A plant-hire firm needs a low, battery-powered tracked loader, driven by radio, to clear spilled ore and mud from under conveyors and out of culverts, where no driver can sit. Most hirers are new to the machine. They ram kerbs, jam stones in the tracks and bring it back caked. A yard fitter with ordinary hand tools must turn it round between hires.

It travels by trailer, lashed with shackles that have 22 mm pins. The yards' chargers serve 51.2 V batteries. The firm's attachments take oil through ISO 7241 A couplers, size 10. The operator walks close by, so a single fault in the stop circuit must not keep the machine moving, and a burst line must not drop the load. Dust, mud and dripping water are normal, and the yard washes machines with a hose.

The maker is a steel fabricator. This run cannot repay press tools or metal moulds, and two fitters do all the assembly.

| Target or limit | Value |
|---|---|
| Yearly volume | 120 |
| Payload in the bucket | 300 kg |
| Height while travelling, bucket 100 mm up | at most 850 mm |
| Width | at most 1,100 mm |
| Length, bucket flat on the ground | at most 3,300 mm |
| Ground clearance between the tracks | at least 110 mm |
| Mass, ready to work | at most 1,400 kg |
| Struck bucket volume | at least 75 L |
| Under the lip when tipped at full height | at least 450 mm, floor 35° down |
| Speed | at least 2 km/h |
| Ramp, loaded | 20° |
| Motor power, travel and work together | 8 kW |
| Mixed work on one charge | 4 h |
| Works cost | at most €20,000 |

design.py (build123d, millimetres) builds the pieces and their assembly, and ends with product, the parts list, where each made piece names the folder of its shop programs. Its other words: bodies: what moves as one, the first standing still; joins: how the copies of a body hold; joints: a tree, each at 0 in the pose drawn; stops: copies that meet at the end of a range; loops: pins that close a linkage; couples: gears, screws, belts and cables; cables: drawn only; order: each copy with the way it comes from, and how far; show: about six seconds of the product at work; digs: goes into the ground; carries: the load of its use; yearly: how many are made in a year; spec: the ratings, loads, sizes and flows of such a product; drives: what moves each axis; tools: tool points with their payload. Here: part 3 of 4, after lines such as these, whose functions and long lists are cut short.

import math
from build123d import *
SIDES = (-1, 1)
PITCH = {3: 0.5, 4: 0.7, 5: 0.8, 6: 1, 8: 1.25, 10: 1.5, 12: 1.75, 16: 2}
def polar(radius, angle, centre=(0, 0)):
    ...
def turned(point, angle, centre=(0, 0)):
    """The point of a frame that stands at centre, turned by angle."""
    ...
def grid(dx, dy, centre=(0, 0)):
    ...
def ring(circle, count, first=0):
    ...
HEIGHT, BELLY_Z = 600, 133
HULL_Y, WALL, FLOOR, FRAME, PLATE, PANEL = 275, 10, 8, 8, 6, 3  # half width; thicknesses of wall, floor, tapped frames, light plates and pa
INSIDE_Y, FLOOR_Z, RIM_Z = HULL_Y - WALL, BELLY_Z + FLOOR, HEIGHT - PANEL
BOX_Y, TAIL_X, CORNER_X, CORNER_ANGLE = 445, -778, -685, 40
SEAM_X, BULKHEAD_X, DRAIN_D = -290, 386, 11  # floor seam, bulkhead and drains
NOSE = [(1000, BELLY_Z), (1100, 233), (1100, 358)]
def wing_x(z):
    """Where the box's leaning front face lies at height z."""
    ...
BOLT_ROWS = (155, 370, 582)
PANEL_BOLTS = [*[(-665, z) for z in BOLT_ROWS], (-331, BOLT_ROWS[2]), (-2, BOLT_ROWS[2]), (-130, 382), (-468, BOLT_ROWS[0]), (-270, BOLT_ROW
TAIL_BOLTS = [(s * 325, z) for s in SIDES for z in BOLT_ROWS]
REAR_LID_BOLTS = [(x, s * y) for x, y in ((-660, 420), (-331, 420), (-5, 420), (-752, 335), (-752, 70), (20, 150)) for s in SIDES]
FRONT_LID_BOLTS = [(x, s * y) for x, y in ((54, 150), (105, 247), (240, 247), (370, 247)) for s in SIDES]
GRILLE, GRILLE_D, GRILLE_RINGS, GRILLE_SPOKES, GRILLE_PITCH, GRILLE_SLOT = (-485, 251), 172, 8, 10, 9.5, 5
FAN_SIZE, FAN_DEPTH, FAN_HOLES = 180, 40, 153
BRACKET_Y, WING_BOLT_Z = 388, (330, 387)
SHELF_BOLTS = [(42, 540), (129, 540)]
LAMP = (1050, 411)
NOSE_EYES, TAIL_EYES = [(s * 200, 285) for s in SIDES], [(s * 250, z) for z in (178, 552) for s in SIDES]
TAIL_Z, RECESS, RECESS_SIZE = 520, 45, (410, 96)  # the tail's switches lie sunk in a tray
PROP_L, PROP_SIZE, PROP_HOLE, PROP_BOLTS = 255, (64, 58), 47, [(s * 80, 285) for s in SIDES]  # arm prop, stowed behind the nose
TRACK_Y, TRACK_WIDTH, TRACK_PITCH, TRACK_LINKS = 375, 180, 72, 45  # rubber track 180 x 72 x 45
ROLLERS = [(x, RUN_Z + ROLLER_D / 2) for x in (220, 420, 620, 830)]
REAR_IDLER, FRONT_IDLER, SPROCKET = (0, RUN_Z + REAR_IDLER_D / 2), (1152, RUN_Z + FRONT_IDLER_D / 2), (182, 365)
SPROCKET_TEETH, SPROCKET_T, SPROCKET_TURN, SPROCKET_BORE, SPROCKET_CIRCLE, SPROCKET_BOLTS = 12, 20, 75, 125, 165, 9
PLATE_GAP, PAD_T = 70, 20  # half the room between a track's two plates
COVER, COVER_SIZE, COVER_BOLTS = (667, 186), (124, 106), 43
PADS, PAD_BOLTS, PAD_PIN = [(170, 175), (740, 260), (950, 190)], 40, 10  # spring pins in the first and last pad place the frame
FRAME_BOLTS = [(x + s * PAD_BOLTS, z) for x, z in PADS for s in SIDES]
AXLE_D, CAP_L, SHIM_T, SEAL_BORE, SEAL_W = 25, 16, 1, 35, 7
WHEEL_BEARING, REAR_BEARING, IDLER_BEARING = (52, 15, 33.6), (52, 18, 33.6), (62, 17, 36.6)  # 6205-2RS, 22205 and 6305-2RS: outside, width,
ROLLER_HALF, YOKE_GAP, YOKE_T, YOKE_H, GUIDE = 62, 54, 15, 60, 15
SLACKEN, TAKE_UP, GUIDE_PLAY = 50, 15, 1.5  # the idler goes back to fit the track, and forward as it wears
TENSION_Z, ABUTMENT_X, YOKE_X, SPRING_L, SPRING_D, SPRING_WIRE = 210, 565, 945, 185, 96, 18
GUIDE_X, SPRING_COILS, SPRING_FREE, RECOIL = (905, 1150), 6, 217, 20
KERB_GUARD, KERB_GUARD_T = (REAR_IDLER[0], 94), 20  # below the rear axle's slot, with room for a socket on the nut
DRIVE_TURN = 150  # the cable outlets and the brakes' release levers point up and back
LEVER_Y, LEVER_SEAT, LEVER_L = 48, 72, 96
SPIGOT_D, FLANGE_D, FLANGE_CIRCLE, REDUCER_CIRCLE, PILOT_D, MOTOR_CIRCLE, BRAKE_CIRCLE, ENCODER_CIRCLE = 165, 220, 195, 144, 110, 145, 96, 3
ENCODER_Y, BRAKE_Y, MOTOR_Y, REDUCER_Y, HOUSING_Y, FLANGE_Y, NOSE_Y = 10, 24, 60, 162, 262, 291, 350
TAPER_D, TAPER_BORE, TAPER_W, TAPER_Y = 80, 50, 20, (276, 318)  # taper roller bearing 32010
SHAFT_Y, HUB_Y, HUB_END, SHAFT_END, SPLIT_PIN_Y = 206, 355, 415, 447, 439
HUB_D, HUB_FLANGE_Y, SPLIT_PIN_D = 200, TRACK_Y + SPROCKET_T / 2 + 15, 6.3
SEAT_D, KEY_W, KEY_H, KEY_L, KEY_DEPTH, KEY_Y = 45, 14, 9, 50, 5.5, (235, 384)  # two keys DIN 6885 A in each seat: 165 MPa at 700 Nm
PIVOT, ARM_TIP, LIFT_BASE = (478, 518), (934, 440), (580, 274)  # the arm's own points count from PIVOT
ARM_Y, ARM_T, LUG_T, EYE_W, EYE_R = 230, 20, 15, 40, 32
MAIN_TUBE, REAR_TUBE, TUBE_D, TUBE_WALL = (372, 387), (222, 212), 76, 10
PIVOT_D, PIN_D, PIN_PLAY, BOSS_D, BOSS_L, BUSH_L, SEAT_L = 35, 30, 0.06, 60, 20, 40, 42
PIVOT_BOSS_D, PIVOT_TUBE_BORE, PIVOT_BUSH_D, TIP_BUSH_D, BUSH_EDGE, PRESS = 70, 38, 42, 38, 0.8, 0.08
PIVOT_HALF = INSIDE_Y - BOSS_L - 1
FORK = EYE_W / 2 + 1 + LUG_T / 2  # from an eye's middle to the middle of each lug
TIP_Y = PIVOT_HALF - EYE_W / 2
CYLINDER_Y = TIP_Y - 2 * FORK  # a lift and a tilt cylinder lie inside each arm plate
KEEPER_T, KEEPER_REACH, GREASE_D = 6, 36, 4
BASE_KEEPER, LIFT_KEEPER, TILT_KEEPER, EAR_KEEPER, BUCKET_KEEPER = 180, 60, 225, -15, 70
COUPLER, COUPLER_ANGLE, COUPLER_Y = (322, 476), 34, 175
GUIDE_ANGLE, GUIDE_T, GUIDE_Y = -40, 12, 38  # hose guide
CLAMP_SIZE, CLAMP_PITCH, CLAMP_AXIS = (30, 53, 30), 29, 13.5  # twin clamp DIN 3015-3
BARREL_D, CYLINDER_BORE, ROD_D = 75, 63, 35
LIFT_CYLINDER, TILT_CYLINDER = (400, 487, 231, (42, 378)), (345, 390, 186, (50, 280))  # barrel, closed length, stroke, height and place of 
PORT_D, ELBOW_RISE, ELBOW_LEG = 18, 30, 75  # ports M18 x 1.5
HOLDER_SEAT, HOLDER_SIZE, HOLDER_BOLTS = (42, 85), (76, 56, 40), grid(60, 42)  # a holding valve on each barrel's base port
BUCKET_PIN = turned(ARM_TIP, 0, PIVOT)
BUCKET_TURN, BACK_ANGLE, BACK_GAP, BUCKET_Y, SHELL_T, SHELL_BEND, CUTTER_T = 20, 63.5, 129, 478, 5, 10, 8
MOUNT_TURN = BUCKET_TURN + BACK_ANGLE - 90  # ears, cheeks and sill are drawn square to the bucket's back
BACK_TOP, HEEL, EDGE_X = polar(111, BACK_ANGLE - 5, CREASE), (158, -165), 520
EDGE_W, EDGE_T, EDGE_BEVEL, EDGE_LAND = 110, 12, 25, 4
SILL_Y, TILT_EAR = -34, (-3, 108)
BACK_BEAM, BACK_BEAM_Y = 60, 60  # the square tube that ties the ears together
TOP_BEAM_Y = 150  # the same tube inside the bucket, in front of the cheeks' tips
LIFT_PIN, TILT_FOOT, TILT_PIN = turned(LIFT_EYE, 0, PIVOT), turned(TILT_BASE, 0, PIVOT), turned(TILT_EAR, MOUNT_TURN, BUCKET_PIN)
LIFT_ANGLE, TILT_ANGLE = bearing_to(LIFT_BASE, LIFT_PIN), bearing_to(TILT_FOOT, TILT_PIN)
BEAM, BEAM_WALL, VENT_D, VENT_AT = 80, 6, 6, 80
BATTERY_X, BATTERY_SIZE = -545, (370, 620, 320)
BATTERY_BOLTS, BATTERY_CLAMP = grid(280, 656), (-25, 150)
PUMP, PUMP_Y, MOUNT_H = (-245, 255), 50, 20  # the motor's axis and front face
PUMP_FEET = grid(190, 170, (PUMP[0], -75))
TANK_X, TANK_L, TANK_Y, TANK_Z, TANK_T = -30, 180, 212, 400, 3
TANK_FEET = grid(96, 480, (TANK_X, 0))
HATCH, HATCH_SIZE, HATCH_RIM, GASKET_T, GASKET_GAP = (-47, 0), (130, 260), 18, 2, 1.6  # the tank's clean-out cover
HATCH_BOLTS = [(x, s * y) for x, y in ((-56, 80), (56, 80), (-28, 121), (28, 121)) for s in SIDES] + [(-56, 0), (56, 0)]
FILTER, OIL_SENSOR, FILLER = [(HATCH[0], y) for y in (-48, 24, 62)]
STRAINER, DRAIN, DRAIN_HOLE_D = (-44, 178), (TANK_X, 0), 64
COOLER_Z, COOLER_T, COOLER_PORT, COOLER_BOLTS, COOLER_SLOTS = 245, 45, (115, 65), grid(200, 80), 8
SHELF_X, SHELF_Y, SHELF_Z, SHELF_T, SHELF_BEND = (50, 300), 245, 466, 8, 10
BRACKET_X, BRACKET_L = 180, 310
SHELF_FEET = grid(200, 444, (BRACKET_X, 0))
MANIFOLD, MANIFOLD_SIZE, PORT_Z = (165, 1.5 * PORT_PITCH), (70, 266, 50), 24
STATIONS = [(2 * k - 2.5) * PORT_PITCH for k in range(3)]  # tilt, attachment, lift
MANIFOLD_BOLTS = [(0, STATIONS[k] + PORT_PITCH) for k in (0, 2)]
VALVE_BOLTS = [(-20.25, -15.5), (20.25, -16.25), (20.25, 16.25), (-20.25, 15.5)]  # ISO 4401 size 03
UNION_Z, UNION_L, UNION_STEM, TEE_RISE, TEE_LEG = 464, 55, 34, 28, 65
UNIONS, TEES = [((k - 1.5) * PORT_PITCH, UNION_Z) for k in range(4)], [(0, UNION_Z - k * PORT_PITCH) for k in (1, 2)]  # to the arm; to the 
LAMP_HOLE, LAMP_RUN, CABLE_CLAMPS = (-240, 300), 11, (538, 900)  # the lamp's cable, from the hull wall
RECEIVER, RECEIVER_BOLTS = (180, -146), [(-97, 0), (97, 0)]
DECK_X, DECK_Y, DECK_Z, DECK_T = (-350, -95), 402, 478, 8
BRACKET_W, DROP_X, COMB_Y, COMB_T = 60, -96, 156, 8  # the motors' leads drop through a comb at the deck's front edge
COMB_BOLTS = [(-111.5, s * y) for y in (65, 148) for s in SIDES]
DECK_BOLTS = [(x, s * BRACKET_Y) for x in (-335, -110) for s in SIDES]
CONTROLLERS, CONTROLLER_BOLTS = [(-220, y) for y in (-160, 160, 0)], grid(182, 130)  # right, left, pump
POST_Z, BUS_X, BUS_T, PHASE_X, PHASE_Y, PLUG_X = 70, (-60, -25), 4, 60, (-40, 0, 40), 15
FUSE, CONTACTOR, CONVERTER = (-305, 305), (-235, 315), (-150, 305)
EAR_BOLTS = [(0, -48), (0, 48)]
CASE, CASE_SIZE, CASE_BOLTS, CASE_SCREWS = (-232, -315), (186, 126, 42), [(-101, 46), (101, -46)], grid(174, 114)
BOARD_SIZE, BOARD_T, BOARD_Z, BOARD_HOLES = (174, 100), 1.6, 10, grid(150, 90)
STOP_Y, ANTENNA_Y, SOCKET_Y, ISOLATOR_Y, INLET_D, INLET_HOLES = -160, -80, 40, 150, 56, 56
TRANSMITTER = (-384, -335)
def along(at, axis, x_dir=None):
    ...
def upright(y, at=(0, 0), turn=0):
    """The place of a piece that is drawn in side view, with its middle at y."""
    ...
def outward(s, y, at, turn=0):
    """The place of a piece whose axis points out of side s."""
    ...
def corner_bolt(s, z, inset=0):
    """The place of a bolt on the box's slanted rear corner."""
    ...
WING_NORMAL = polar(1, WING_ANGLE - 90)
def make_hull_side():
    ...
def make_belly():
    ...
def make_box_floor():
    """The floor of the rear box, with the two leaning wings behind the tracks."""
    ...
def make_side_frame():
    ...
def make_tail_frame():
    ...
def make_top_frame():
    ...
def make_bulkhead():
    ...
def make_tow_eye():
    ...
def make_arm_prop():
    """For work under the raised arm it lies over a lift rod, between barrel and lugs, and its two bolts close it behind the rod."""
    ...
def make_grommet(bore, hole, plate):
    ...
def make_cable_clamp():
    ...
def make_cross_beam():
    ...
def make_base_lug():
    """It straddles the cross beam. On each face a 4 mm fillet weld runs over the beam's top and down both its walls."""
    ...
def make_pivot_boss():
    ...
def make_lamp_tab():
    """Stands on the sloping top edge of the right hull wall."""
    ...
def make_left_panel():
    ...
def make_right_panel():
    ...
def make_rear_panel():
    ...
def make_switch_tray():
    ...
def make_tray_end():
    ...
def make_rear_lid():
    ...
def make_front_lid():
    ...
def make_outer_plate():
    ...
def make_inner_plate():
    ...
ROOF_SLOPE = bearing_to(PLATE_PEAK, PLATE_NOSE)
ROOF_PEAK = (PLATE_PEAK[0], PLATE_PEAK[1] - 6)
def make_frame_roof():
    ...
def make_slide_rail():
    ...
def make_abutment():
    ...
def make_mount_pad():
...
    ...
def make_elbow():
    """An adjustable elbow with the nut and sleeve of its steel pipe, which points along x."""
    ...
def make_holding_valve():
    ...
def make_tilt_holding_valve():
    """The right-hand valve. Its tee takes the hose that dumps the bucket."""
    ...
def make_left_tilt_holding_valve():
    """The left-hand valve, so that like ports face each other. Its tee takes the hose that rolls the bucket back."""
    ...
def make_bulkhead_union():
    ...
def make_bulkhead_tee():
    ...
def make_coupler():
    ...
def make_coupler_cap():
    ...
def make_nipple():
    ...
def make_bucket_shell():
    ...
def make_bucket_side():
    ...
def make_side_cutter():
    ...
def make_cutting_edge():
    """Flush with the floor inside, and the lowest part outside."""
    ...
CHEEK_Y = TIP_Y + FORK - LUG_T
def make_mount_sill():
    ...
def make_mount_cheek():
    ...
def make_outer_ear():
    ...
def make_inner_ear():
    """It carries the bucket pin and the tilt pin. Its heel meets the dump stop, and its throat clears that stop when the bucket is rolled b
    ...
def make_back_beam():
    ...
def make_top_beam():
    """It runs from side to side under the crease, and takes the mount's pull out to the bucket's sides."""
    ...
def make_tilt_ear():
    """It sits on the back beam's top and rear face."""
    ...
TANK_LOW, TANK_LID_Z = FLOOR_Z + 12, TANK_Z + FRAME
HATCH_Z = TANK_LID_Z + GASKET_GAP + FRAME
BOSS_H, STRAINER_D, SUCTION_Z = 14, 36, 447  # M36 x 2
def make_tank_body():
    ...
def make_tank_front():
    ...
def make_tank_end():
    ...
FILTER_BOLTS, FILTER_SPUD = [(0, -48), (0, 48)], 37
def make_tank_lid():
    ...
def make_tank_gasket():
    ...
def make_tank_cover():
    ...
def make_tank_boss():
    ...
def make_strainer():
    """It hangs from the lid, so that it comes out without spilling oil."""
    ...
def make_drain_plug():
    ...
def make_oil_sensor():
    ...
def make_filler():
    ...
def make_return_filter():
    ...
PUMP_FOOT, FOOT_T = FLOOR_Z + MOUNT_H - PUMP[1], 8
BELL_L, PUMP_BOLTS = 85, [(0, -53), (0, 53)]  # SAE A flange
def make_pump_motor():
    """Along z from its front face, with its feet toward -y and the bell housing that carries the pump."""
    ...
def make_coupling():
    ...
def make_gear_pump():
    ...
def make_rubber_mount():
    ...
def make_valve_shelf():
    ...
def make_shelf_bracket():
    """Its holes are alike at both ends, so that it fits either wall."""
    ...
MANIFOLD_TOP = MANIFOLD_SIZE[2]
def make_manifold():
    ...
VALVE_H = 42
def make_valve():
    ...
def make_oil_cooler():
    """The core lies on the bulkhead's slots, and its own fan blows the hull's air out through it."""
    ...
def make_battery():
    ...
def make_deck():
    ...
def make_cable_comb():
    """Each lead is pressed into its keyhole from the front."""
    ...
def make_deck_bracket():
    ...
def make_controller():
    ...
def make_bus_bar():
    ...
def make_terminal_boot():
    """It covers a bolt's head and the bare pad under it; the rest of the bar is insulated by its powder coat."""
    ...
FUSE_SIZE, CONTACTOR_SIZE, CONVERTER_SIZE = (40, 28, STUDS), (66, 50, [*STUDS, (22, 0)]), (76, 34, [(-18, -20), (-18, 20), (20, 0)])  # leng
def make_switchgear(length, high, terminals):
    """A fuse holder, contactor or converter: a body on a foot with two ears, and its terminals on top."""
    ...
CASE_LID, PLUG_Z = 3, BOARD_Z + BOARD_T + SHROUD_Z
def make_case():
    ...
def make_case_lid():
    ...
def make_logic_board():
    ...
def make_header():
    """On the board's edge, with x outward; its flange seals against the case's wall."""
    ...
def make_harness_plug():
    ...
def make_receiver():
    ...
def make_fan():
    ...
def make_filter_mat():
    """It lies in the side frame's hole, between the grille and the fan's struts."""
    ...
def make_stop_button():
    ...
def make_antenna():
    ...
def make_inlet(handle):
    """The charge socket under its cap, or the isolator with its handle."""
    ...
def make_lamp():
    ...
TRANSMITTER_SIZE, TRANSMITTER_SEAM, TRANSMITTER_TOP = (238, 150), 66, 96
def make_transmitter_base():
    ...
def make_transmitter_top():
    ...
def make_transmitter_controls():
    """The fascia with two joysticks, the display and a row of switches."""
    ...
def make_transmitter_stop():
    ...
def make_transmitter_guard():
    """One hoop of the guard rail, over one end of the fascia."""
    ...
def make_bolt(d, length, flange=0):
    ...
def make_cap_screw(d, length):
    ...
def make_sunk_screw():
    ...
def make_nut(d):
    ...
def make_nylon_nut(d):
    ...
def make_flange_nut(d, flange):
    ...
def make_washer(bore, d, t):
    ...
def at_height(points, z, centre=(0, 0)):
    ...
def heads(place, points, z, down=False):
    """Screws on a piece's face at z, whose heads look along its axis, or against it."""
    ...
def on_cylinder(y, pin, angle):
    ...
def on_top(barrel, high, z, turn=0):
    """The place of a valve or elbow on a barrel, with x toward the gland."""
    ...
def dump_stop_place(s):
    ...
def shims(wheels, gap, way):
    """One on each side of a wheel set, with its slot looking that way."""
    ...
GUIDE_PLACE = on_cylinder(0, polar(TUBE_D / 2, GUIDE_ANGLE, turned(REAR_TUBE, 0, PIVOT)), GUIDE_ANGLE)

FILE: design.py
TWIN_CLAMPS = [*[GUIDE_PLACE * Pos(0, -s * GUIDE_Y, GUIDE_T) for s in SIDES], Location((*turned(BATTERY_CLAMP, 0, (BATTERY_X, 0)), FLOOR_Z + BATTERY_SIZE[2]))]
DRIVES = [outward(s, 0, SPROCKET, DRIVE_TURN) for s in SIDES]
SHAFTS = [outward(s, 0, SPROCKET, SPROCKET_TURN) for s in SIDES]
ROLLER_PLACES = [outward(s, TRACK_Y, at) for s in SIDES for at in ROLLERS]
REAR_PLACES, FRONT_PLACES = [[outward(s, TRACK_Y, at) for s in SIDES] for at in (REAR_IDLER, FRONT_IDLER)]
ENDS = (Location(), Rot(180, 0, 0))  # a wheel's outer end, then its inner end
WHEEL_ENDS, IDLER_ENDS = [[place * end * Pos(0, 0, cap_seat(gap)) for place in places for end in ENDS] for places, gap in ((ROLLER_PLACES + REAR_PLACES, PLATE_GAP), (FRONT_PLACES, YOKE_GAP))]
WHEEL_BEARINGS, REAR_BEARINGS, IDLER_BEARINGS = [[place * Pos(0, 0, -bearing[1]) for place in ends] for ends, bearing in (
    (WHEEL_ENDS[:-4], WHEEL_BEARING), (WHEEL_ENDS[-4:], REAR_BEARING), (IDLER_ENDS, IDLER_BEARING))]  # the rear idlers' four ends come last
SHIMS = shims(ROLLERS, PLATE_GAP, (0, 0, 1)) + shims([FRONT_IDLER], YOKE_GAP, (-1, 0, 0))
ADJUSTERS = [along((ABUTMENT_X, s * TRACK_Y, TENSION_Z), (1, 0, 0), (0, s, 0)) for s in SIDES]
GUIDE_BARS = [Location((sum(GUIDE_X) / 2, s * (TRACK_Y + j * (PLATE_GAP - GUIDE / 2)), FRONT_IDLER[1] + k * (YOKE_H + GUIDE + GUIDE_PLAY) / 2))
              for s in SIDES for j in SIDES for k in SIDES]
LIFT_BARRELS, TILT_BARRELS = [[on_cylinder(s * CYLINDER_Y, foot, angle) for s in SIDES] for foot, angle in ((LIFT_BASE, LIFT_ANGLE), (TILT_FOOT, TILT_ANGLE))]
ELBOWS = [on_top(barrel, *cylinder[3], 180) for barrels, cylinder in ((LIFT_BARRELS, LIFT_CYLINDER), (TILT_BARRELS, TILT_CYLINDER)) for barrel in barrels]
HOLDERS = [on_top(barrel, *HOLDER_SEAT) for barrel in LIFT_BARRELS + TILT_BARRELS]
FORK_FACE = FORK + LUG_T / 2
PINS = [*[outward(-s, FORK_FACE - CYLINDER_Y, at, keeper)
          for at, keeper in ((LIFT_BASE, BASE_KEEPER), (LIFT_PIN, LIFT_KEEPER), (TILT_FOOT, TILT_KEEPER), (TILT_PIN, MOUNT_TURN + EAR_KEEPER)) for s in SIDES],
        *[outward(s, TIP_Y + FORK_FACE, BUCKET_PIN, MOUNT_TURN + BUCKET_KEEPER) for s in SIDES]]
PIVOT_BUSHES = [outward(s, PIVOT_HALF, PIVOT) for s in SIDES]
TIP_BUSHES = [outward(s * j, j * TIP_Y + EYE_W / 2, BUCKET_PIN) for s in SIDES for j in (1, -1)]
PIVOT_PLACE = outward(1, 0, PIVOT, 60)
PIVOT_BOLTS = [PIVOT_PLACE * along((0, 0, s * PIVOT_LOCK), (1, 0, 0)) for s in SIDES]
COUPLERS = [on_cylinder(s * COUPLER_Y, turned(COUPLER, 0, PIVOT), COUPLER_ANGLE) for s in SIDES]
PUMP_PLACE = along((PUMP[0], PUMP_Y, PUMP[1]), (0, 1, 0), (-1, 0, 0))
SUCTION, OUTFLOW = Location((*STRAINER, TANK_LID_Z)), along((*DRAIN, TANK_LOW), (0, 0, -1))
MANIFOLD_PLACE = Location((*MANIFOLD, SHELF_Z))
VALVES = [MANIFOLD_PLACE * Pos(0, y, MANIFOLD_TOP) for y in STATIONS]
FITTINGS = [along((BULKHEAD_X + FRAME, y, z), (1, 0, 0), (0, 1, 0)) for y, z in UNIONS + TEES]
COOLER = along((BULKHEAD_X, 0, COOLER_Z), (-1, 0, 0), (0, -1, 0))
LEVERS = [place * along((LEVER_SEAT, 0, LEVER_Y), (1, 0, 0)) for place in DRIVES]
FANS = [outward(-s, PANEL + FRAME - BOX_Y, GRILLE) for s in SIDES]
WING_BOLTS = [along((wing_x(z), s * BRACKET_Y, z), (WING_NORMAL[0], 0, WING_NORMAL[1])) for s in SIDES for z in WING_BOLT_Z]
STOP, ANTENNA, SOCKET, ISOLATOR = [along((TAIL_X + RECESS, y, TAIL_Z), (-1, 0, 0), (0, 0, 1)) for y in (STOP_Y, ANTENNA_Y, SOCKET_Y, ISOLATOR_Y)]
CASE_PLACE, TRANSMITTER_PLACE = Location((*CASE, DECK_Z)), Location((*TRANSMITTER, HEIGHT))
FASCIA = TRANSMITTER_PLACE * Pos(0, 0, TRANSMITTER_TOP)
HEADERS = [CASE_PLACE * Pos(0, 0, BOARD_Z + BOARD_T) * Rot(0, 0, turn) * Pos(BOARD_SIZE[0] / 2, 0, 0) for turn in (180, 0)]  # rear, front
BUS_BOLTS = [h for at in CONTROLLERS for h in at_height([(x, 0) for x in BUS_X], DECK_Z + POST_Z + BUS_T, at)]


def copies(shape, places):
    return [place * shape for place in places]


def across(x, y, z):
    """The place of a plate that stands across the machine, with its back at x."""
    return along((x, y, z), (1, 0, 0), (0, 1, 0))


if __name__ == "__main__":
    assembly = Compound(children=[
        *copies(make_hull_side(), [upright(s * (HULL_Y - WALL / 2)) for s in SIDES]),  # Hull side
        make_belly(),  # Belly-1
        make_box_floor(),  # Box floor-1
        *copies(make_side_frame(), [upright(s * (BOX_Y - PANEL - FRAME / 2)) for s in SIDES]),  # Side frame
        make_tail_frame(),  # Tail frame-1
        Location((0, 0, RIM_Z - FRAME)) * make_top_frame(),  # Top frame-1
        across(BULKHEAD_X, 0, 0) * make_bulkhead(),  # Bulkhead-1
        across(BULKHEAD_X + FRAME / 2, *LAMP_HOLE) * make_grommet(6, 16, FRAME),  # Cable grommet-1
        *copies(make_cable_clamp(), [outward(1, -INSIDE_Y, (x, LAMP_HOLE[1])) for x in CABLE_CLAMPS]),  # Cable clamp
        upright(0, (LIFT_BASE[0], FLOOR_Z + BEAM / 2)) * make_cross_beam(),  # Cross beam-1
        *copies(make_base_lug(), [upright(s * (CYLINDER_Y + k * FORK), LIFT_BASE) for s in SIDES for k in SIDES]),  # Base lug
        *copies(make_pivot_boss(), [outward(s, INSIDE_Y - BOSS_L, PIVOT, 60) for s in SIDES]),  # Pivot boss
        upright(WALL / 2 - HULL_Y, LAMP) * make_lamp_tab(),  # Lamp tab-1
        *copies(make_tow_eye(), [*[upright(y, (NOSE[2][0], z)) for y, z in NOSE_EYES], *[upright(y, (TAIL_X + PANEL, z), 180) for y, z in TAIL_EYES]]),  # Tow eye
        along((NOSE[2][0] - FLOOR, 0, PROP_BOLTS[0][1] + PROP_HOLE), (0, -1, 0), (-1, 0, 0)) * make_arm_prop(),  # Arm prop-1
        *copies(make_bolt(8, 70), [across(NOSE[2][0], y, z) for y, z in PROP_BOLTS]),  # Prop bolt
        make_right_panel(),  # Right panel-1
        make_left_panel(),  # Left panel-1
        across(TAIL_X, 0, 0) * make_rear_panel(),  # Rear panel-1
        Location((TAIL_X, 0, TAIL_Z)) * make_switch_tray(),  # Switch tray-1
        *copies(make_tray_end(), [upright(s * (RECESS_SIZE[0] + PANEL) / 2, (TAIL_X, TAIL_Z)) for s in SIDES]),  # Tray end
        Location((0, 0, RIM_Z)) * make_rear_lid(),  # Rear lid-1
        Location((0, 0, RIM_Z)) * make_front_lid(),  # Front lid-1
        *copies(make_bolt(8, 12, 18), [b for s in SIDES for b in [outward(s, BOX_Y, at) for at in PANEL_BOLTS] + [corner_bolt(s, z) for z in BOLT_ROWS]]),  # Panel bolt
        *copies(make_bolt(8, 12, 18), [along((TAIL_X, y, z), (-1, 0, 0)) for y, z in TAIL_BOLTS]),  # Tail bolt
        *copies(make_bolt(8, 12, 18), at_height(REAR_LID_BOLTS + FRONT_LID_BOLTS, HEIGHT)),  # Lid bolt
        *copies(make_outer_plate(), [upright(s * (TRACK_Y + PLATE_GAP + WALL / 2)) for s in SIDES]),  # Outer plate
        *copies(make_inner_plate(), [upright(s * (TRACK_Y - PLATE_GAP - WALL / 2)) for s in SIDES]),  # Inner plate
        *copies(make_frame_roof(), [upright(s * TRACK_Y) for s in SIDES]),  # Frame roof
        *copies(make_slide_rail(), [upright(s * TRACK_Y, polar(15, ROOF_SLOPE, ROOF_PEAK), ROOF_SLOPE) for s in SIDES]),  # Slide rail
        *copies(make_abutment(), [across(ABUTMENT_X - LUG_T, s * TRACK_Y, TENSION_Z) for s in SIDES]),  # Abutment

        *copies(make_mount_pad(), [upright(s * (HULL_Y + PAD_T / 2), at) for s in SIDES for at in PADS]),  # Mount pad
        *copies(make_pad_pin(), [outward(s, INSIDE_Y + 2, at) for s in SIDES for at in PADS[::2]]),  # Pad pin
        *copies(make_guide_bar(), GUIDE_BARS),  # Guide bar
        *copies(make_kerb_guard(), [Location((KERB_GUARD[0], s * (TRACK_Y + PLATE_GAP + WALL), KERB_GUARD[1]), (0, 0, 90 - 90 * s)) for s in SIDES]),  # Kerb guard
        *copies(make_bolt(16, 25, 35), [outward(-s, -INSIDE_Y, at) for s in SIDES for at in FRAME_BOLTS]),  # Frame bolt
        *copies(make_round_cover(), [outward(s, TRACK_Y + PLATE_GAP + WALL, COVER) for s in SIDES]),  # Round cover
        *copies(make_bolt(8, 12, 18), [outward(s, TRACK_Y + PLATE_GAP + WALL + PANEL, (COVER[0] + k * COVER_BOLTS, COVER[1])) for s in SIDES for k in SIDES]),  # Cover bolt
        *copies(make_yoke_arm(), [place * end * Pos(0, 0, YOKE_GAP) for place in FRONT_PLACES for end in ENDS]),  # Yoke arm
        *copies(make_yoke_plate(), [across(YOKE_X, s * TRACK_Y, TENSION_Z) for s in SIDES]),  # Yoke plate
        *copies(make_recoil_spring(), [place * Pos(0, 0, RAM_SEAT) for place in ADJUSTERS]),  # Recoil spring
        *copies(make_adjuster_barrel(), ADJUSTERS),  # Adjuster barrel
        *copies(make_adjuster_ram(), ADJUSTERS),  # Adjuster ram
        *copies(make_nylon_nut(24), [place * Pos(0, 0, RAM_SEAT + SPRING_L + YOKE_T) for place in ADJUSTERS]),  # Spring nut
        *copies(make_bolt(16, 35), [place * ENDS[1] * Pos(0, 0, LUG_T) for place in ADJUSTERS]),  # Adjuster bolt
        *copies(make_roller(), ROLLER_PLACES),  # Roller
        *copies(make_rear_idler(), REAR_PLACES),  # Rear idler
        *copies(make_front_idler(), FRONT_PLACES),  # Front idler
        *copies(make_roller_axle(), ROLLER_PLACES),  # Roller axle
        *copies(make_rear_axle(), REAR_PLACES),  # Rear axle
        *copies(make_idler_axle(), FRONT_PLACES),  # Idler axle
        *copies(make_bearing_inner(WHEEL_BEARING), WHEEL_BEARINGS),  # Bearing inner
        *copies(make_bearing_outer(WHEEL_BEARING), WHEEL_BEARINGS),  # Bearing outer
        *copies(make_bearing_inner(REAR_BEARING), REAR_BEARINGS),  # Rear bearing inner
        *copies(make_bearing_outer(REAR_BEARING), REAR_BEARINGS),  # Rear bearing outer
        *copies(make_wheel_seal(WHEEL_BEARING), [place * Pos(0, 0, 1) for place in WHEEL_ENDS]),  # Wheel seal
        *copies(make_bearing_inner(IDLER_BEARING), IDLER_BEARINGS),  # Idler bearing inner
        *copies(make_bearing_outer(IDLER_BEARING), IDLER_BEARINGS),  # Idler bearing outer
        *copies(make_wheel_seal(IDLER_BEARING), [place * Pos(0, 0, 1) for place in IDLER_ENDS]),  # Idler seal
        *copies(make_dust_cap(), WHEEL_ENDS + IDLER_ENDS),  # Dust cap
        *copies(make_axle_shim(), SHIMS),  # Axle shim
        *copies(make_washer(26, 37, SHIM_T), [place * Pos(0, 0, PLATE_GAP - SHIM_T) for place in REAR_PLACES]),  # Shim ring
        *copies(make_rear_shim(), [place * Pos(0, 0, -PLATE_GAP) for place in REAR_PLACES]),  # Rear shim
        *copies(make_bolt(16, 30), [place * end * Pos(0, 0, PLATE_GAP + WALL) for place in ROLLER_PLACES for end in ENDS]),  # Roller bolt
        *copies(make_bolt(16, 30), [place * ENDS[1] * Pos(0, 0, PLATE_GAP + WALL) for place in REAR_PLACES]),  # Rear axle bolt
        *copies(make_washer(25, 44, 4), [place * Pos(0, 0, PLATE_GAP + WALL) for place in REAR_PLACES]),  # Axle washer
        *copies(make_nut(24), [place * Pos(0, 0, PLATE_GAP + WALL + 4) for place in REAR_PLACES]),  # Axle nut
        *copies(make_sunk_screw(), [place * end * Pos(0, 0, YOKE_GAP + YOKE_T) for place in FRONT_PLACES for end in ENDS]),  # Yoke screw
        *copies(make_track(), [upright(s * TRACK_Y) for s in SIDES]),  # Track
        *copies(make_sprocket(), [place * Pos(0, 0, TRACK_Y) for place in SHAFTS]),  # Sprocket
        *copies(make_hub(), SHAFTS),  # Hub
        *copies(make_bolt(12, 35, 26), [h for place in SHAFTS for h in heads(place, ring(SPROCKET_CIRCLE, SPROCKET_BOLTS), HUB_FLANGE_Y)]),  # Sprocket bolt
        *copies(make_drive_shaft(), SHAFTS),  # Drive shaft
        *copies(make_key(), [place * at for place in SHAFTS for at in key_places(KEY_Y[0])]),  # Carrier key
        *copies(make_key(), [place * at for place in SHAFTS for at in key_places(KEY_Y[1])]),  # Hub key
        *copies(make_washer(31, 56, 4), [place * Pos(0, 0, HUB_END) for place in SHAFTS]),  # Hub washer
        *copies(make_castle_nut(), [place * Pos(0, 0, HUB_END + 4) for place in SHAFTS]),  # Castle nut
        *copies(make_split_pin(), [place * along((0, 0, SPLIT_PIN_Y), (0, 1, 0), (0, 0, 1)) for place in SHAFTS]),  # Split pin
        *copies(make_bearing_housing(), DRIVES),  # Bearing housing
        *copies(make_taper_cone(), [place * at for place in SHAFTS for at in (Pos(0, 0, TAPER_Y[1]), Pos(0, 0, TAPER_Y[0] + TAPER_W) * ENDS[1])]),  # Taper cone
        *copies(make_taper_cup(), [place * at for place in SHAFTS for at in (Pos(0, 0, TAPER_Y[1]), Pos(0, 0, TAPER_Y[0] + TAPER_W) * ENDS[1])]),  # Taper cup
        *copies(make_shaft_seal(), [place * Pos(0, 0, SEAL_Y) for place in DRIVES]),  # Shaft seal
        *copies(make_lock_nut(), [place * Pos(0, 0, TAPER_Y[0] - LOCK_NUT_H) for place in SHAFTS]),  # Lock nut
        *copies(make_reducer(), DRIVES),  # Reducer
        *copies(make_reducer_carrier(), SHAFTS),  # Reducer carrier
        *copies(make_reducer_sun(), DRIVES),  # Reducer sun
        *copies(make_track_motor(), DRIVES),  # Track motor
        *copies(make_motor_rotor(), DRIVES),  # Motor rotor
        *copies(make_brake(), DRIVES),  # Brake
        *copies(make_brake_disc(), DRIVES),  # Brake disc
        *copies(make_brake_lever(), LEVERS),  # Brake lever
        *copies(make_encoder(), DRIVES),  # Encoder
        *copies(make_cap_screw(10, 25), [h for place in DRIVES for h in heads(place, ring(FLANGE_CIRCLE, 6), FLANGE_Y)]),  # Housing screw
        *copies(make_cap_screw(8, 40), [h for place in DRIVES for h in heads(place, ring(REDUCER_CIRCLE, 6, 30), FLANGE_Y)]),  # Reducer screw
        *copies(make_cap_screw(8, 25), [h for place in DRIVES for h in heads(place, ring(MOTOR_CIRCLE, 4, 45), MOTOR_FLANGE_Y, True)]),  # Motor screw
        *copies(make_cap_screw(5, 45), [h for place in DRIVES for h in heads(place, ring(BRAKE_CIRCLE, 3, 60), BRAKE_Y, True)]),  # Brake screw
        *copies(make_cap_screw(3, 20), [h for place in DRIVES for h in heads(place, ring(ENCODER_CIRCLE, 2, 90), ENCODER_Y, True)]),  # Encoder screw
        *copies(make_arm_plate(), [upright(s * ARM_Y, PIVOT) for s in SIDES]),  # Arm plate
        upright(0, PIVOT) * make_pivot_tube(),  # Pivot tube-1
        *copies(make_cross_tube(), [upright(0, turned(at, 0, PIVOT), -45) for at in (MAIN_TUBE, REAR_TUBE)]),  # Cross tube
        *copies(make_lift_lug(), [upright(s * (CYLINDER_Y + k * FORK), PIVOT) for s in SIDES for k in SIDES]),  # Lift lug
        *copies(make_tip_boss(), [upright(s * TIP_Y, BUCKET_PIN) for s in SIDES]),  # Tip boss
        *copies(make_dump_stop(), [dump_stop_place(s) for s in SIDES]),  # Dump stop
        GUIDE_PLACE * make_hose_guide(),  # Hose guide-1
        *copies(make_twin_clamp(), TWIN_CLAMPS),  # Twin clamp
        *copies(make_bolt(8, 40), [place * Pos(0, 0, CLAMP_SIZE[2]) for place in TWIN_CLAMPS]),  # Clamp bolt
        *copies(make_coupler_tab(), [place * along((0, 0, -PLATE / 2), (0, 0, s), (0, -s, 0)) for s, place in zip(SIDES, COUPLERS)]),  # Coupler tab
        *copies(make_pivot_bush(), PIVOT_BUSHES),  # Pivot bush
        *copies(make_tip_bush(), TIP_BUSHES),  # Tip bush
        *copies(make_pin_seal(), PIVOT_BUSHES + TIP_BUSHES),  # Pin seal
        PIVOT_PLACE * make_pivot_pin(),  # Pivot pin-1
        *copies(make_bolt(8, 80), [place * Pos(0, 0, PIVOT_BOSS_D / 2) for place in PIVOT_BOLTS]),  # Pivot bolt
        *copies(make_nylon_nut(8), [place * ENDS[1] * Pos(0, 0, PIVOT_BOSS_D / 2) for place in PIVOT_BOLTS]),  # Pivot nut
        *copies(make_pin(), PINS),  # Pin
        *copies(make_keeper(), PINS),  # Keeper
        *copies(make_bolt(8, 20), [place * Pos(KEEPER_REACH, 0, KEEPER_T) for place in PINS]),  # Keeper bolt
        *copies(make_nipple(), [*[place * Pos(0, 0, PIN_TOP) for place in PINS], *[PIVOT_PLACE * along((0, GREASE_OFFSET, s * PIVOT_END), (0, 0, s)) for s in SIDES]]),  # Grease nipple
        *copies(make_barrel(LIFT_CYLINDER), LIFT_BARRELS),  # Lift barrel
        *copies(make_rod(LIFT_CYLINDER), [on_cylinder(s * CYLINDER_Y, LIFT_PIN, LIFT_ANGLE) for s in SIDES]),  # Lift rod
        *copies(make_barrel(TILT_CYLINDER), TILT_BARRELS),  # Tilt barrel
        *copies(make_rod(TILT_CYLINDER), [on_cylinder(s * CYLINDER_Y, TILT_PIN, TILT_ANGLE) for s in SIDES]),  # Tilt rod
        *copies(make_elbow(), ELBOWS),  # Elbow
        *copies(make_holding_valve(), HOLDERS[:2]),  # Holding valve
        HOLDERS[2] * make_tilt_holding_valve(),  # Tilt holding valve-1
        HOLDERS[3] * make_left_tilt_holding_valve(),  # Left tilt holding valve-1
        *copies(make_cap_screw(6, 50), [h for place in HOLDERS for h in heads(place, HOLDER_BOLTS, HOLDER_SIZE[2])]),  # Holder screw
        *copies(make_coupler(), COUPLERS),  # Coupler
        *copies(make_coupler_cap(), COUPLERS),  # Coupler cap
        *copies(make_nut(22), [place * ENDS[1] * Pos(0, 0, PLATE) for place in COUPLERS]),  # Coupler nut
        upright(0, BUCKET_PIN, BUCKET_TURN) * make_bucket_shell(),  # Bucket shell-1
        *copies(make_bucket_side(), [upright(s * (BUCKET_Y + PLATE / 2), BUCKET_PIN, BUCKET_TURN) for s in SIDES]),  # Bucket side
        *copies(make_side_cutter(), [upright(s * (BUCKET_Y + PLATE + CUTTER_T / 2), BUCKET_PIN, BUCKET_TURN) for s in SIDES]),  # Side cutter
        upright(0, BUCKET_PIN, BUCKET_TURN) * Location((EDGE_X, HEEL[1] + SHELL_T - EDGE_T, 0), (-90, 0, 0)) * make_cutting_edge(),  # Cutting edge-1
        upright(0, BUCKET_PIN, MOUNT_TURN) * Location((BACK_GAP, SILL_Y, 0), (-90, 0, 0)) * make_mount_sill(),  # Mount sill-1
        *copies(make_mount_cheek(), [upright(s * CHEEK_Y, BUCKET_PIN, MOUNT_TURN) for s in SIDES]),  # Mount cheek
        *copies(make_outer_ear(), [upright(s * (TIP_Y + FORK), BUCKET_PIN, MOUNT_TURN) for s in SIDES]),  # Outer ear
        *copies(make_inner_ear(), [upright(s * (TIP_Y - FORK), BUCKET_PIN, MOUNT_TURN) for s in SIDES]),  # Inner ear
        upright(0, BUCKET_PIN, MOUNT_TURN) * Location((BACK_GAP - BACK_BEAM / 2, BACK_BEAM_Y), 180) * make_back_beam(),  # Back beam-1
        upright(0, BUCKET_PIN, MOUNT_TURN) * Location((BACK_GAP + SHELL_T + BACK_BEAM / 2, TOP_BEAM_Y), 180) * make_top_beam(),  # Top beam-1
        *copies(make_tilt_ear(), [upright(s * (CYLINDER_Y - FORK), BUCKET_PIN, MOUNT_TURN) for s in SIDES]),  # Tilt ear
        Location((TANK_X, 0, 0)) * make_tank_body(),  # Tank body-1
        across(TANK_X + TANK_L / 2 - TANK_T, 0, TANK_LOW) * make_tank_front(),  # Tank front-1
        *copies(make_tank_end(), [Location((TANK_X, 0, 0), (0, 0, turn)) for turn in (180, 0)]),  # Tank end
        Location((0, 0, TANK_Z)) * make_tank_lid(),  # Tank lid-1
        *copies(make_tank_boss(), [SUCTION, OUTFLOW]),  # Tank boss
        OUTFLOW * Pos(0, 0, BOSS_H) * make_drain_plug(),  # Drain plug-1
        Location((*HATCH, TANK_LID_Z)) * make_tank_gasket(),  # Tank gasket-1
        Location((0, 0, HATCH_Z - FRAME)) * make_tank_cover(),  # Tank cover-1
        *copies(make_bolt(6, 20), at_height(HATCH_BOLTS, HATCH_Z, HATCH)),  # Hatch bolt
        Location((*OIL_SENSOR, HATCH_Z)) * make_oil_sensor(),  # Oil sensor-1
        SUCTION * Pos(0, 0, BOSS_H) * make_strainer(),  # Strainer-1
        Location((*FILLER, HATCH_Z)) * make_filler(),  # Filler-1
        Location((*FILTER, HATCH_Z)) * make_return_filter(),  # Return filter-1
        *copies(make_bolt(8, 20), at_height(FILTER_BOLTS, HATCH_Z + 10, FILTER)),  # Filter bolt
        *copies(make_bolt(8, 12), at_height(TANK_FEET, FLOOR_Z + TANK_T)),  # Tank bolt
        PUMP_PLACE * make_pump_motor(),  # Pump motor-1
        PUMP_PLACE * Pos(0, 0, 9) * make_coupling(),  # Coupling-1
        PUMP_PLACE * Pos(0, 0, BELL_L) * make_gear_pump(),  # Gear pump-1
        *copies(make_cap_screw(10, 30), heads(PUMP_PLACE, PUMP_BOLTS, BELL_L + 12)),  # Pump screw
        *copies(make_rubber_mount(), at_height(PUMP_FEET, FLOOR_Z)),  # Rubber mount
        *copies(make_bolt(8, 16), at_height(PUMP_FEET, FLOOR_Z + MOUNT_H + FOOT_T)),  # Foot bolt
        *copies(make_shelf_bracket(), [Location((BRACKET_X, 0, 0), (0, 0, turn)) for turn in (180, 0)]),  # Shelf bracket
        Location((0, 0, SHELF_Z - SHELF_T)) * make_valve_shelf(),  # Valve shelf-1
        *copies(make_bolt(8, 16, 18), at_height(SHELF_FEET, SHELF_Z)),  # Shelf screw
        *copies(make_bolt(8, 20), [outward(s, HULL_Y, at) for s in SIDES for at in SHELF_BOLTS]),  # Shelf bolt
        MANIFOLD_PLACE * make_manifold(),  # Manifold-1
        *copies(make_cap_screw(8, 60), heads(MANIFOLD_PLACE, MANIFOLD_BOLTS, MANIFOLD_TOP)),  # Manifold screw
        *copies(make_valve(), VALVES),  # Valve
        *copies(make_cap_screw(5, 50), [h for place in VALVES for h in heads(place, VALVE_BOLTS, VALVE_H)]),  # Valve screw
        *copies(make_bulkhead_union(), FITTINGS[:4]),  # Bulkhead union
        *copies(make_bulkhead_tee(), FITTINGS[4:]),  # Bulkhead tee
        *copies(make_nut(PORT_D), [place * ENDS[1] * Pos(0, 0, FRAME) for place in FITTINGS]),  # Bulkhead nut
        COOLER * make_oil_cooler(),  # Oil cooler-1
        *copies(make_cap_screw(6, 12), heads(COOLER, COOLER_BOLTS, 4)),  # Cooler screw
        Location((BATTERY_X, 0, FLOOR_Z)) * make_battery(),  # Battery-1
        *copies(make_bolt(8, 16), at_height(BATTERY_BOLTS, FLOOR_Z + 8, (BATTERY_X, 0))),  # Battery bolt
        Location((0, 0, DECK_Z - DECK_T)) * make_deck(),  # Deck-1
        Location((0, 0, DECK_Z)) * make_cable_comb(),  # Cable comb-1
        *copies(make_cap_screw(5, 16), at_height(COMB_BOLTS, DECK_Z + COMB_T)),  # Comb screw
        *copies(make_deck_bracket(), [Location((0, s * BRACKET_Y, 0)) for s in SIDES]),  # Deck bracket
        *copies(make_bolt(10, 40), [place * ENDS[1] * Pos(0, 0, FLOOR + FRAME) for place in WING_BOLTS]),  # Wing bolt
        *copies(make_flange_nut(10, 21.8), WING_BOLTS),  # Wing nut
        *copies(make_bolt(8, 16), at_height(DECK_BOLTS, DECK_Z)),  # Deck bolt
        *copies(make_controller(), at_height(CONTROLLERS, DECK_Z)),  # Controller
        *copies(make_cap_screw(6, 20), [h for at in CONTROLLERS for h in at_height(CONTROLLER_BOLTS, DECK_Z + 10, at)]),  # Controller screw
        *copies(make_bus_bar(), [Location((CONTROLLERS[0][0] + x, 0, DECK_Z + POST_Z)) for x in BUS_X]),  # Bus bar
        *copies(make_bolt(8, 16), BUS_BOLTS),  # Bus bolt
        *copies(make_terminal_boot(), BUS_BOLTS),  # Terminal boot
        Location((*FUSE, DECK_Z)) * make_switchgear(*FUSE_SIZE),  # Fuse-1
        Location((*CONTACTOR, DECK_Z)) * make_switchgear(*CONTACTOR_SIZE),  # Contactor-1
        Location((*CONVERTER, DECK_Z)) * make_switchgear(*CONVERTER_SIZE),  # Converter-1
        *copies(make_cap_screw(5, 10), [*[h for at in (FUSE, CONTACTOR, CONVERTER) for h in at_height(EAR_BOLTS, DECK_Z + 4, at)], *at_height(CASE_BOLTS, DECK_Z + 3, CASE)]),  # Deck screw
        CASE_PLACE * make_case(),  # Case-1
        CASE_PLACE * Pos(0, 0, CASE_SIZE[2]) * make_case_lid(),  # Case lid-1
        CASE_PLACE * Pos(0, 0, BOARD_Z) * make_logic_board(),  # Logic board-1
        *copies(make_header(), HEADERS),  # Header
        *copies(make_harness_plug(), HEADERS),  # Harness plug
        *copies(make_cap_screw(3, 8), heads(CASE_PLACE, BOARD_HOLES, BOARD_Z + BOARD_T)),  # Board screw
        *copies(make_cap_screw(4, 12), heads(CASE_PLACE, CASE_SCREWS, CASE_SIZE[2] + CASE_LID)),  # Case screw
        Location((*RECEIVER, SHELF_Z)) * make_receiver(),  # Receiver-1
        *copies(make_cap_screw(5, 10), at_height(RECEIVER_BOLTS, SHELF_Z + 4, RECEIVER)),  # Receiver screw
        *copies(make_fan(), FANS),  # Fan
        *copies(make_filter_mat(), [place * Pos(0, 0, -FRAME) for place in FANS]),  # Filter mat
        *copies(make_cap_screw(5, 45), [h for place in FANS for h in heads(place, grid(FAN_HOLES, FAN_HOLES), FAN_DEPTH)]),  # Fan screw
        STOP * make_stop_button(),  # Stop button-1
        ANTENNA * make_antenna(),  # Antenna-1
        *copies(make_nut(22), [place * ENDS[1] * Pos(0, 0, PANEL) for place in (STOP, ANTENNA)]),  # Panel nut
        SOCKET * make_inlet(False),  # Charge socket-1
        ISOLATOR * make_inlet(True),  # Isolator-1
        *copies(make_cap_screw(5, 16), [h for place in (SOCKET, ISOLATOR) for h in heads(place, grid(INLET_HOLES, INLET_HOLES), 5)]),  # Inlet screw
        *copies(make_nylon_nut(5), [h for place in (SOCKET, ISOLATOR) for h in heads(place, grid(INLET_HOLES, INLET_HOLES), -PANEL, True)]),  # Inlet nut
        outward(-1, HULL_Y, LAMP) * make_lamp(),  # Lamp-1
        outward(1, -INSIDE_Y, LAMP) * make_bolt(8, 20),  # Lamp bolt-1
        TRANSMITTER_PLACE * make_transmitter_base(),  # Transmitter base-1
        TRANSMITTER_PLACE * make_transmitter_top(),  # Transmitter top-1
        FASCIA * make_transmitter_controls(),  # Transmitter controls-1
        FASCIA * Pos(-72, -36, 5) * make_transmitter_stop(),  # Transmitter stop-1
        *copies(make_transmitter_guard(), [FASCIA * Rot(0, 0, turn) * Pos(93, 0, 5) for turn in (0, 180)]),  # Transmitter guard
    ])


# ================================================================ the product
def c(name, *numbers):
    return [f"{name}-{k}" for k in numbers or (1,)]


def batch(name, count, k=1):
    """The k-th set of count copies."""
    return c(name, *range((k - 1) * count + 1, k * count + 1))


def joined(how, names, *others):
    return [[a, b, how] for a in names for group in others for b in group]


def paired(how, first, second):
    return [[a, b, how] for a, b in zip(first, second)]


def put(names, way=None, travel=0):
    return {"put": names, "from": list(way), "travel": travel} if way else {"put": names}


def steered(names, *moves):
    return {"put": names, "path": [list(move) for move in moves]}


def one_by_one(names, way, travel):
    return [put([name], way, travel) for name in names]


def group(name, *steps):
    return {"group": name, "steps": list(steps)}


def axis(place, sign=1):
    return tuple(Plane(place).z_dir * sign)


def xyz(at, y=0):
    return [at[0], y, at[1]]


UP, DOWN, AHEAD, BACK, RIGHT, LEFT = (0, 0, 1), (0, 0, -1), (1, 0, 0), (-1, 0, 0), (0, -1, 0), (0, 1, 0)
HANDS = [(1, "right", RIGHT, LEFT), (2, "left", LEFT, RIGHT)]  # copy number, name, outward, inward
DARK, YELLOW, BLACK, ZINC = "#2c323e paint", "#e2b414 paint", "#1d1f23 paint", "zinc steel"
S355, DC01, C45 = "structural steel S355", "steel DC01", "steel C45"
MADE = [
    (S355, DARK, ["Hull side", "Belly", "Box floor", "Side frame", "Tail frame", "Top frame", "Bulkhead", "Cross beam", "Base lug", "Pivot boss", "Lamp tab", "Tow eye",
                  "Outer plate", "Inner plate", "Frame roof", "Slide rail", "Abutment", "Mount pad", "Guide bar", "Kerb guard", "Yoke arm", "Yoke plate",
                  "Arm plate", "Pivot tube", "Cross tube", "Lift lug", "Tip boss", "Dump stop", "Hose guide", "Coupler tab",
                  "Bucket shell", "Bucket side", "Mount sill", "Mount cheek", "Outer ear", "Inner ear", "Back beam", "Tilt ear"]),
    (DC01, YELLOW, ["Right panel", "Left panel", "Rear panel", "Switch tray", "Tray end", "Rear lid", "Front lid"]),
    (DC01, "#363c49 paint", ["Round cover"]),
    (DC01, BLACK, ["Tank body", "Tank front", "Tank end"]),
    (S355, BLACK, ["Tank lid", "Tank boss", "Tank cover", "Deck bracket", "Arm prop"]),
    ("mild steel S235", BLACK, ["Valve shelf", "Shelf bracket"]),
    ("stainless steel 304", "stainless steel", ["Axle shim", "Rear shim"]),
    (C45, ZINC, ["Roller axle", "Rear axle", "Idler axle"]),
    ("free-cutting steel 11SMnPb30", ZINC, ["Dust cap"]),
    ("ductile iron", BLACK, ["Roller", "Rear idler", "Front idler", "Hub", "Bearing housing"]),
    ("wear steel 450 HB", BLACK, ["Sprocket"]),
    ("wear steel 450 HB", DARK, ["Cutting edge", "Side cutter"]),
    ("alloy steel 42CrMo4", ZINC, ["Drive shaft", "Pin", "Pivot pin"]),
    (S355, ZINC, ["Keeper"]),
    ("phosphor bronze", "bronze", ["Pivot bush", "Tip bush"]),
    ("spring steel", BLACK, ["Recoil spring"]),
    ("aluminium 5052-H32", "aluminium", ["Deck"]),
    ("copper", "#f07818 paint", ["Bus bar"]),
    ("rubber NBR", "black rubber", ["Tank gasket"]),
    ("acetal (POM)", "black plastic", ["Cable comb"]),
    ("FR4", "green", ["Logic board"]),
    (S355, DARK, ["Top beam"]),
]

STANDARD = {
    "Prop bolt": "ISO4017 M8x70", "Adjuster bolt": "ISO4017 M16x35", "Roller bolt": "ISO4017 M16x30", "Rear axle bolt": "ISO4017 M16x30", "Spring nut": "ISO7040 M24",
    "Axle nut": "ISO4032 M24", "Yoke screw": "ISO10642 M12x30", "Clamp bolt": "ISO4017 M8x40", "Housing screw": "ISO4762 M10x25", "Reducer screw": "ISO4762 M8x40",
    "Motor screw": "ISO4762 M8x25", "Brake screw": "ISO4762 M5x45", "Encoder screw": "ISO4762 M3x20", "Pivot bolt": "ISO4017 M8x80", "Pivot nut": "ISO7040 M8",
    "Keeper bolt": "ISO4017 M8x20", "Filter bolt": "ISO4017 M8x20", "Tank bolt": "ISO4017 M8x12", "Pump screw": "ISO4762 M10x30", "Foot bolt": "ISO4017 M8x16",
    "Shelf bolt": "ISO4017 M8x20", "Manifold screw": "ISO4762 M8x60", "Valve screw": "ISO4762 M5x50", "Holder screw": "ISO4762 M6x50", "Battery bolt": "ISO4017 M8x16",
    "Wing bolt": "ISO4017 M10x40", "Hatch bolt": "ISO4017 M6x20", "Deck bolt": "ISO4017 M8x16", "Controller screw": "ISO4762 M6x20", "Bus bolt": "ISO4017 M8x16",
    "Deck screw": "ISO4762 M5x10", "Board screw": "ISO4762 M3x8", "Case screw": "ISO4762 M4x12", "Receiver screw": "ISO4762 M5x10", "Fan screw": "ISO4762 M5x45",
    "Inlet screw": "ISO4762 M5x16", "Lamp bolt": "ISO4017 M8x20", "Axle washer": "ISO7089 M24", "Cooler screw": "ISO4762 M6x12", "Comb screw": "ISO4762 M5x16",
    "Inlet nut": "ISO7040 M5", "Bearing inner": "BEARING 6205", "Bearing outer": "BEARING 6205",
}


def thread(d, start, end, male=False, pitch=None):
    return {"male": male, "d": d, "pitch": pitch or PITCH[d], "from": list(start), "to": list(end)}


def stud(d, z0, z1, pitch=None):
    return [thread(d, (0, 0, z0), (0, 0, z1), True, pitch)]


def tapped(d, points, z0, z1, pitch=None):
    return [thread(d, (x, y, z0), (x, y, z1), False, pitch) for x, y in points]


def unit(name, finish, grams, threads=(), material="steel"):
    return {"bought": name, "finish": finish, "material": material, "grams": grams, **({"threads": list(threads)} if threads else {})}


def barrel_threads(cylinder):
    (high, z), (pad, middle) = cylinder[3], HOLDER_SEAT
    return [thread(PORT_D, (high, 0, z), (high - 9.5, 0, z), False, 1.5), *[thread(6, (pad, y, middle + x), (pad - 13, y, middle + x)) for x, y in HOLDER_BOLTS]]


AXIS = [(0, 0)]
RATIO = 70
REDUCER = f"planetary reducer, frame 160, two stages, {RATIO}:1, 800 Nm, hollow output 45 with two keyways"
MOTOR, BRAKE = "brushless motor 48 V 2.5 kW, 3000 rpm, 8 Nm, 16 Nm peak, finned, with thermistor", "spring-applied brake 24 V 20 W, 10 Nm, with hand release"
ADJUSTER, TAPER = "track adjuster, grease cylinder 40 x 65 with spring rod", "taper roller bearing 32010, 50 x 80 x 20"
RADIO = "radio transmitter 433 MHz, two joysticks and stop button"
LIFT_RAM, TILT_RAM = [f"hydraulic cylinder {CYLINDER_BORE}/{ROD_D} x {cylinder[2]}, double acting, 160 bar, bushed eyes, valve pad" for cylinder in (LIFT_CYLINDER, TILT_CYLINDER)]
CASE_NAME = "die-cast enclosure IP65, 186 x 126 x 45, slotted for two headers"
CONNECTOR, IDLER_BALLS = "sealed connector TE AMPSEAL, 23 ways, keyed: header and latching plug", "ball bearing 6305-2RS, 25 x 62 x 17"
REAR_ROLLERS = "spherical roller bearing 22205, 25 x 52 x 18, packed with grease"
COUNTERBALANCE = "twin counterbalance valve 130 bar, 30 L/min, flanged on the cylinder"
BOUGHT = {
    **{name: unit("flange bolt DIN 6921 M8x12", ZINC, 13, stud(8, 0, -12)) for name in ("Panel bolt", "Tail bolt", "Lid bolt", "Cover bolt")},
    "Frame bolt": unit("flange bolt DIN 6921 M16x25", ZINC, 95, stud(16, 0, -25)), "Sprocket bolt": unit("flange bolt DIN 6921 M12x35", ZINC, 52, stud(12, 0, -35)),
    "Shelf screw": unit("flange bolt DIN 6921 M8x16", ZINC, 15, stud(8, 0, -16)), "Wing nut": unit("flange lock nut DIN 6926 M10", ZINC, 13, tapped(10, AXIS, 0, 13.4)),
    "Pad pin": unit("spring pin ISO 8752 10x24", "blackened steel", 9), "Shim ring": unit("shim ring DIN 988 26x37x1", "steel", 4),
    **{name: unit("bulkhead nut M22x1.5", ZINC, 12, tapped(22, AXIS, 0, 6, 1.5)) for name in ("Coupler nut", "Panel nut")},
    "Bulkhead nut": unit("bulkhead nut M18x1.5", ZINC, 11, tapped(PORT_D, AXIS, 0, 6, 1.5)),
    "Bulkhead union": unit("bulkhead union ISO 8434-1 12L, with hose end", ZINC, 170, stud(PORT_D, 0, -UNION_STEM, 1.5)),
    "Bulkhead tee": unit("bulkhead tee ISO 8434-1 12L, with hose ends", ZINC, 300, stud(PORT_D, 0, -UNION_STEM, 1.5)),
    "Rear bearing inner": unit(REAR_ROLLERS, "steel", 55), "Rear bearing outer": unit(REAR_ROLLERS, "steel", 120),
    "Idler bearing inner": unit(IDLER_BALLS, "steel", 80), "Idler bearing outer": unit(IDLER_BALLS, "steel", 150),
    **{name: unit(f"triple-lip dirt seal {SEAL_BORE}x{bearing[0]}x{SEAL_W} NBR, packed with grease", "black rubber", grams, material="rubber NBR")
       for name, bearing, grams in (("Wheel seal", WHEEL_BEARING, 14), ("Idler seal", IDLER_BEARING, 22))},
    "Pin seal": unit("axial pin seal 50x58x3.5 NBR", "black rubber", 2, material="rubber NBR"),
    "Track": unit(f"rubber track {TRACK_WIDTH} x {TRACK_PITCH} x {TRACK_LINKS}, endless belt with steel cores and cords", "#25292f rubber", 34000, material="rubber"),
    "Adjuster barrel": unit(ADJUSTER, BLACK, 2000, tapped(16, AXIS, 0, 23)),
    "Adjuster ram": unit(ADJUSTER, "chrome", 2500, stud(24, RAM_TIP, RAM_SEAT + SPRING_L - 10, 3)),
    **{name: unit(f"parallel key DIN 6885 A {KEY_W}x{KEY_H}x{KEY_L}", "steel", 46) for name in ("Carrier key", "Hub key")},
    "Hub washer": unit("washer DIN 125 M30", ZINC, 54),
    "Castle nut": unit("castle nut DIN 979 M30x2", ZINC, 170, tapped(30, AXIS, 0, 16, 2)),
    "Split pin": {**unit("split pin ISO 1234 6.3x63", ZINC, 15), "set": True},
    "Taper cone": unit(TAPER, "steel", 230), "Taper cup": unit(TAPER, "steel", 140),
    "Shaft seal": unit("radial shaft seal 60x80x8 NBR", "black rubber", 30, material="rubber NBR"),
    "Lock nut": unit("lock nut KM10 M50x1.5, self-locking", "steel", 140, tapped(50, AXIS, 0, LOCK_NUT_H, 1.5)),
    "Reducer": unit(REDUCER, BLACK, 8500, tapped(8, ring(REDUCER_CIRCLE, 6, 30), HOUSING_Y, HOUSING_Y - 18) + tapped(8, ring(MOTOR_CIRCLE, 4, 45), REDUCER_Y, REDUCER_Y + 18)),
    "Reducer carrier": unit(REDUCER, "steel", 3200), "Reducer sun": unit(REDUCER, "steel", 170),
    "Track motor": unit(MOTOR, "aluminium", 7500, tapped(5, ring(BRAKE_CIRCLE, 3, 60), MOTOR_Y, MOTOR_Y + 13)), "Motor rotor": unit(MOTOR, "steel", 2200),
    "Brake": unit(BRAKE, BLACK, 1900, [*tapped(3, ring(ENCODER_CIRCLE, 2, 90), BRAKE_Y, BRAKE_Y + 9), thread(8, (LEVER_SEAT, 0, LEVER_Y), (LEVER_SEAT - 13, 0, LEVER_Y))]),
    "Brake disc": unit(BRAKE, "steel", 200), "Brake lever": unit("screw-in release handle M8 for the brake", "#c0281e plastic", 60, stud(8, 0, -11)),
    "Encoder": unit("magnetic encoder 5 V, 1024 lines", "black plastic", 50, material="PBT-GF30"),
    "Grease nipple": unit("grease nipple DIN 71412 M6 with dust cap", "#c0281e plastic", 4, stud(6, 0, -5.5)),
    "Lift barrel": unit(LIFT_RAM, DARK, 6500, barrel_threads(LIFT_CYLINDER)), "Lift rod": unit(LIFT_RAM, "chrome", 4300),
    "Tilt barrel": unit(TILT_RAM, DARK, 5800, barrel_threads(TILT_CYLINDER)), "Tilt rod": unit(TILT_RAM, "chrome", 4100),
    "Elbow": unit("pipe elbow M18x1.5, adjustable, 12L", ZINC, 190, stud(PORT_D, 0, -8, 1.5)),
    "Coupler": unit("quick coupler ISO 7241 A, size 10, bulkhead M22x1.5", ZINC, 420, stud(22, -32, 0, 1.5)),
    "Coupler cap": unit("dust cap with tether for ISO 7241 size 10", "#d8342c plastic", 25, material="TPE"),
    "Cable grommet": unit("rubber grommet 6 x 16 for 8 mm plate", "black rubber", 3, material="rubber EPDM"),
    "Cable clamp": unit("clamp DIN 3015-1 size 6, with weld plate", BLACK, 45),
    "Twin clamp": unit("twin clamp DIN 3015-3 for 13 mm, with cover plate", "black plastic", 60, material="PP"),
    "Strainer": unit("suction strainer 125 micron, tank top, M36x2, with swivel elbow", ZINC, 550, stud(STRAINER_D, 0, -12, 2)),
    "Drain plug": unit("magnetic plug DIN 908 M36x2, with sealing ring", ZINC, 140, stud(STRAINER_D, 0, -13, 2)),
    "Oil sensor": unit("oil level switch with thermistor, M16x1.5", "brass", 90, stud(16, 0, -8, 1.5), "brass"),
    "Oil cooler": unit("oil cooler 180 x 180, 25 W/K, with fan 24 V 12 W and bypass", "aluminium", 2600, material="aluminium"),
    "Filler": unit("filler breather with dipstick M30x1.5", "black plastic", 120, stud(30, 0, -8, 1.5), "PA6"),
    "Return filter": unit("tank-top return filter 10 micron, 30 L/min", "aluminium", 900, material="aluminium"),
    "Pump motor": unit("pump motor 48 V 3 kW, 2800 rpm, brushless, with feet and bell housing", BLACK, 24000, tapped(10, PUMP_BOLTS, BELL_L, BELL_L - 22)),
    "Coupling": unit("jaw coupling size 19, 40 x 66, bores 24 and 16 with keyways", "aluminium", 170, material="aluminium"),
    "Gear pump": unit("gear pump 6 cm3, SAE A flange, 16 L/min", "aluminium", 2600, material="aluminium"),
    "Rubber mount": unit("rubber mount 30x20 M8, stud and nut", "black rubber", 45, stud(8, 0, -8) + tapped(8, AXIS, MOUNT_H, MOUNT_H - 9)),
    "Manifold": unit("manifold for three valves ISO 4401-03, with relief valve at 100 bar and load checks", "aluminium", 3000,
                     tapped(5, [(x, y + at) for at in STATIONS for x, y in VALVE_BOLTS], MANIFOLD_TOP, MANIFOLD_TOP - 12), "aluminium"),
    "Valve": unit("solenoid valve 4/3 ISO 4401-03, in the centre P shut and A and B open to T, two coils 24 V 26 W", BLACK, 2000),
    "Holding valve": unit(COUNTERBALANCE, DARK, 1500), "Tilt holding valve": unit(f"{COUNTERBALANCE}, right-hand, side ports, tee in the piston side's", DARK, 1600),
    "Left tilt holding valve": unit(f"{COUNTERBALANCE}, left-hand, side ports, tee in the rod side's", DARK, 1600),
    "Battery": unit("LiFePO4 battery 51.2 V 280 Ah, 250 A, IP67, with protection board, thermistors and fused charge port", "#3c5a82 paint", 130000,
                    tapped(8, [BATTERY_CLAMP], BATTERY_SIZE[2], BATTERY_SIZE[2] - 14)),
    "Controller": unit("motor controller 48 V, 80 A, 150 A peak, CAN, IP65", "aluminium", 2300, tapped(8, [(x, 0) for x in BUS_X], POST_Z, POST_Z - 16), "aluminium"),
    "Fuse": unit("fuse 200 A 80 V in its holder, with terminal covers", "black plastic", 200, material="PBT-GF30"),
    "Contactor": unit("contactor 250 A, coil 24 V 10 W, with precharge resistor and terminal covers", "black plastic", 600, material="PBT-GF30"),
    "Converter": unit("DC converter 48 V to 24 V 10 A, fused", "aluminium", 450, material="aluminium"),
    "Case": unit(CASE_NAME, "aluminium", 450, tapped(3, BOARD_HOLES, BOARD_Z, BOARD_Z - 8) + tapped(4, CASE_SCREWS, CASE_SIZE[2], CASE_SIZE[2] - 12), "aluminium"),
    "Case lid": unit("lid of the enclosure, with gasket", "aluminium", 200, material="aluminium"),
    "Header": unit(CONNECTOR, "black plastic", 45, material="PBT-GF30"), "Harness plug": unit(CONNECTOR, "black plastic", 40, material="PBT-GF30"),
    "Terminal boot": unit("terminal boot for M8", "#c0281e plastic", 4, material="TPE"),
    "Filter mat": unit("filter mat 170 x 8, open-cell foam, washable", "black rubber", 6, material="foam"),
    "Receiver": unit("radio receiver 433 MHz, 24 V 3 W, CAN, with two stop relays", "#e88a1c plastic", 600, material="PA6"),
    "Fan": unit("fan 180 x 180 x 40, 24 V 12 W", "black plastic", 500, material="PBT-GF30"),
    "Stop button": unit("emergency stop button 22 mm, 10 A, two contacts that break, with gasket", "#c0281e plastic", 60, stud(22, -16, 0, 1.5), "PA6"),
    "Antenna": unit("puck antenna 433 MHz, with gasket", "black plastic", 90, stud(22, -18, 0, 1.5), "ASA"),
    "Charge socket": unit("charge socket 100 A, with cap and gasket", "black plastic", 300, material="PA6"),
    "Isolator": unit("battery isolator switch 300 A, with gasket", "#c0281e plastic", 350, material="PA6"),
    "Lamp": unit("LED work lamp 24 V 10 W", BLACK, 260, tapped(8, AXIS, 0, 14), "aluminium"),
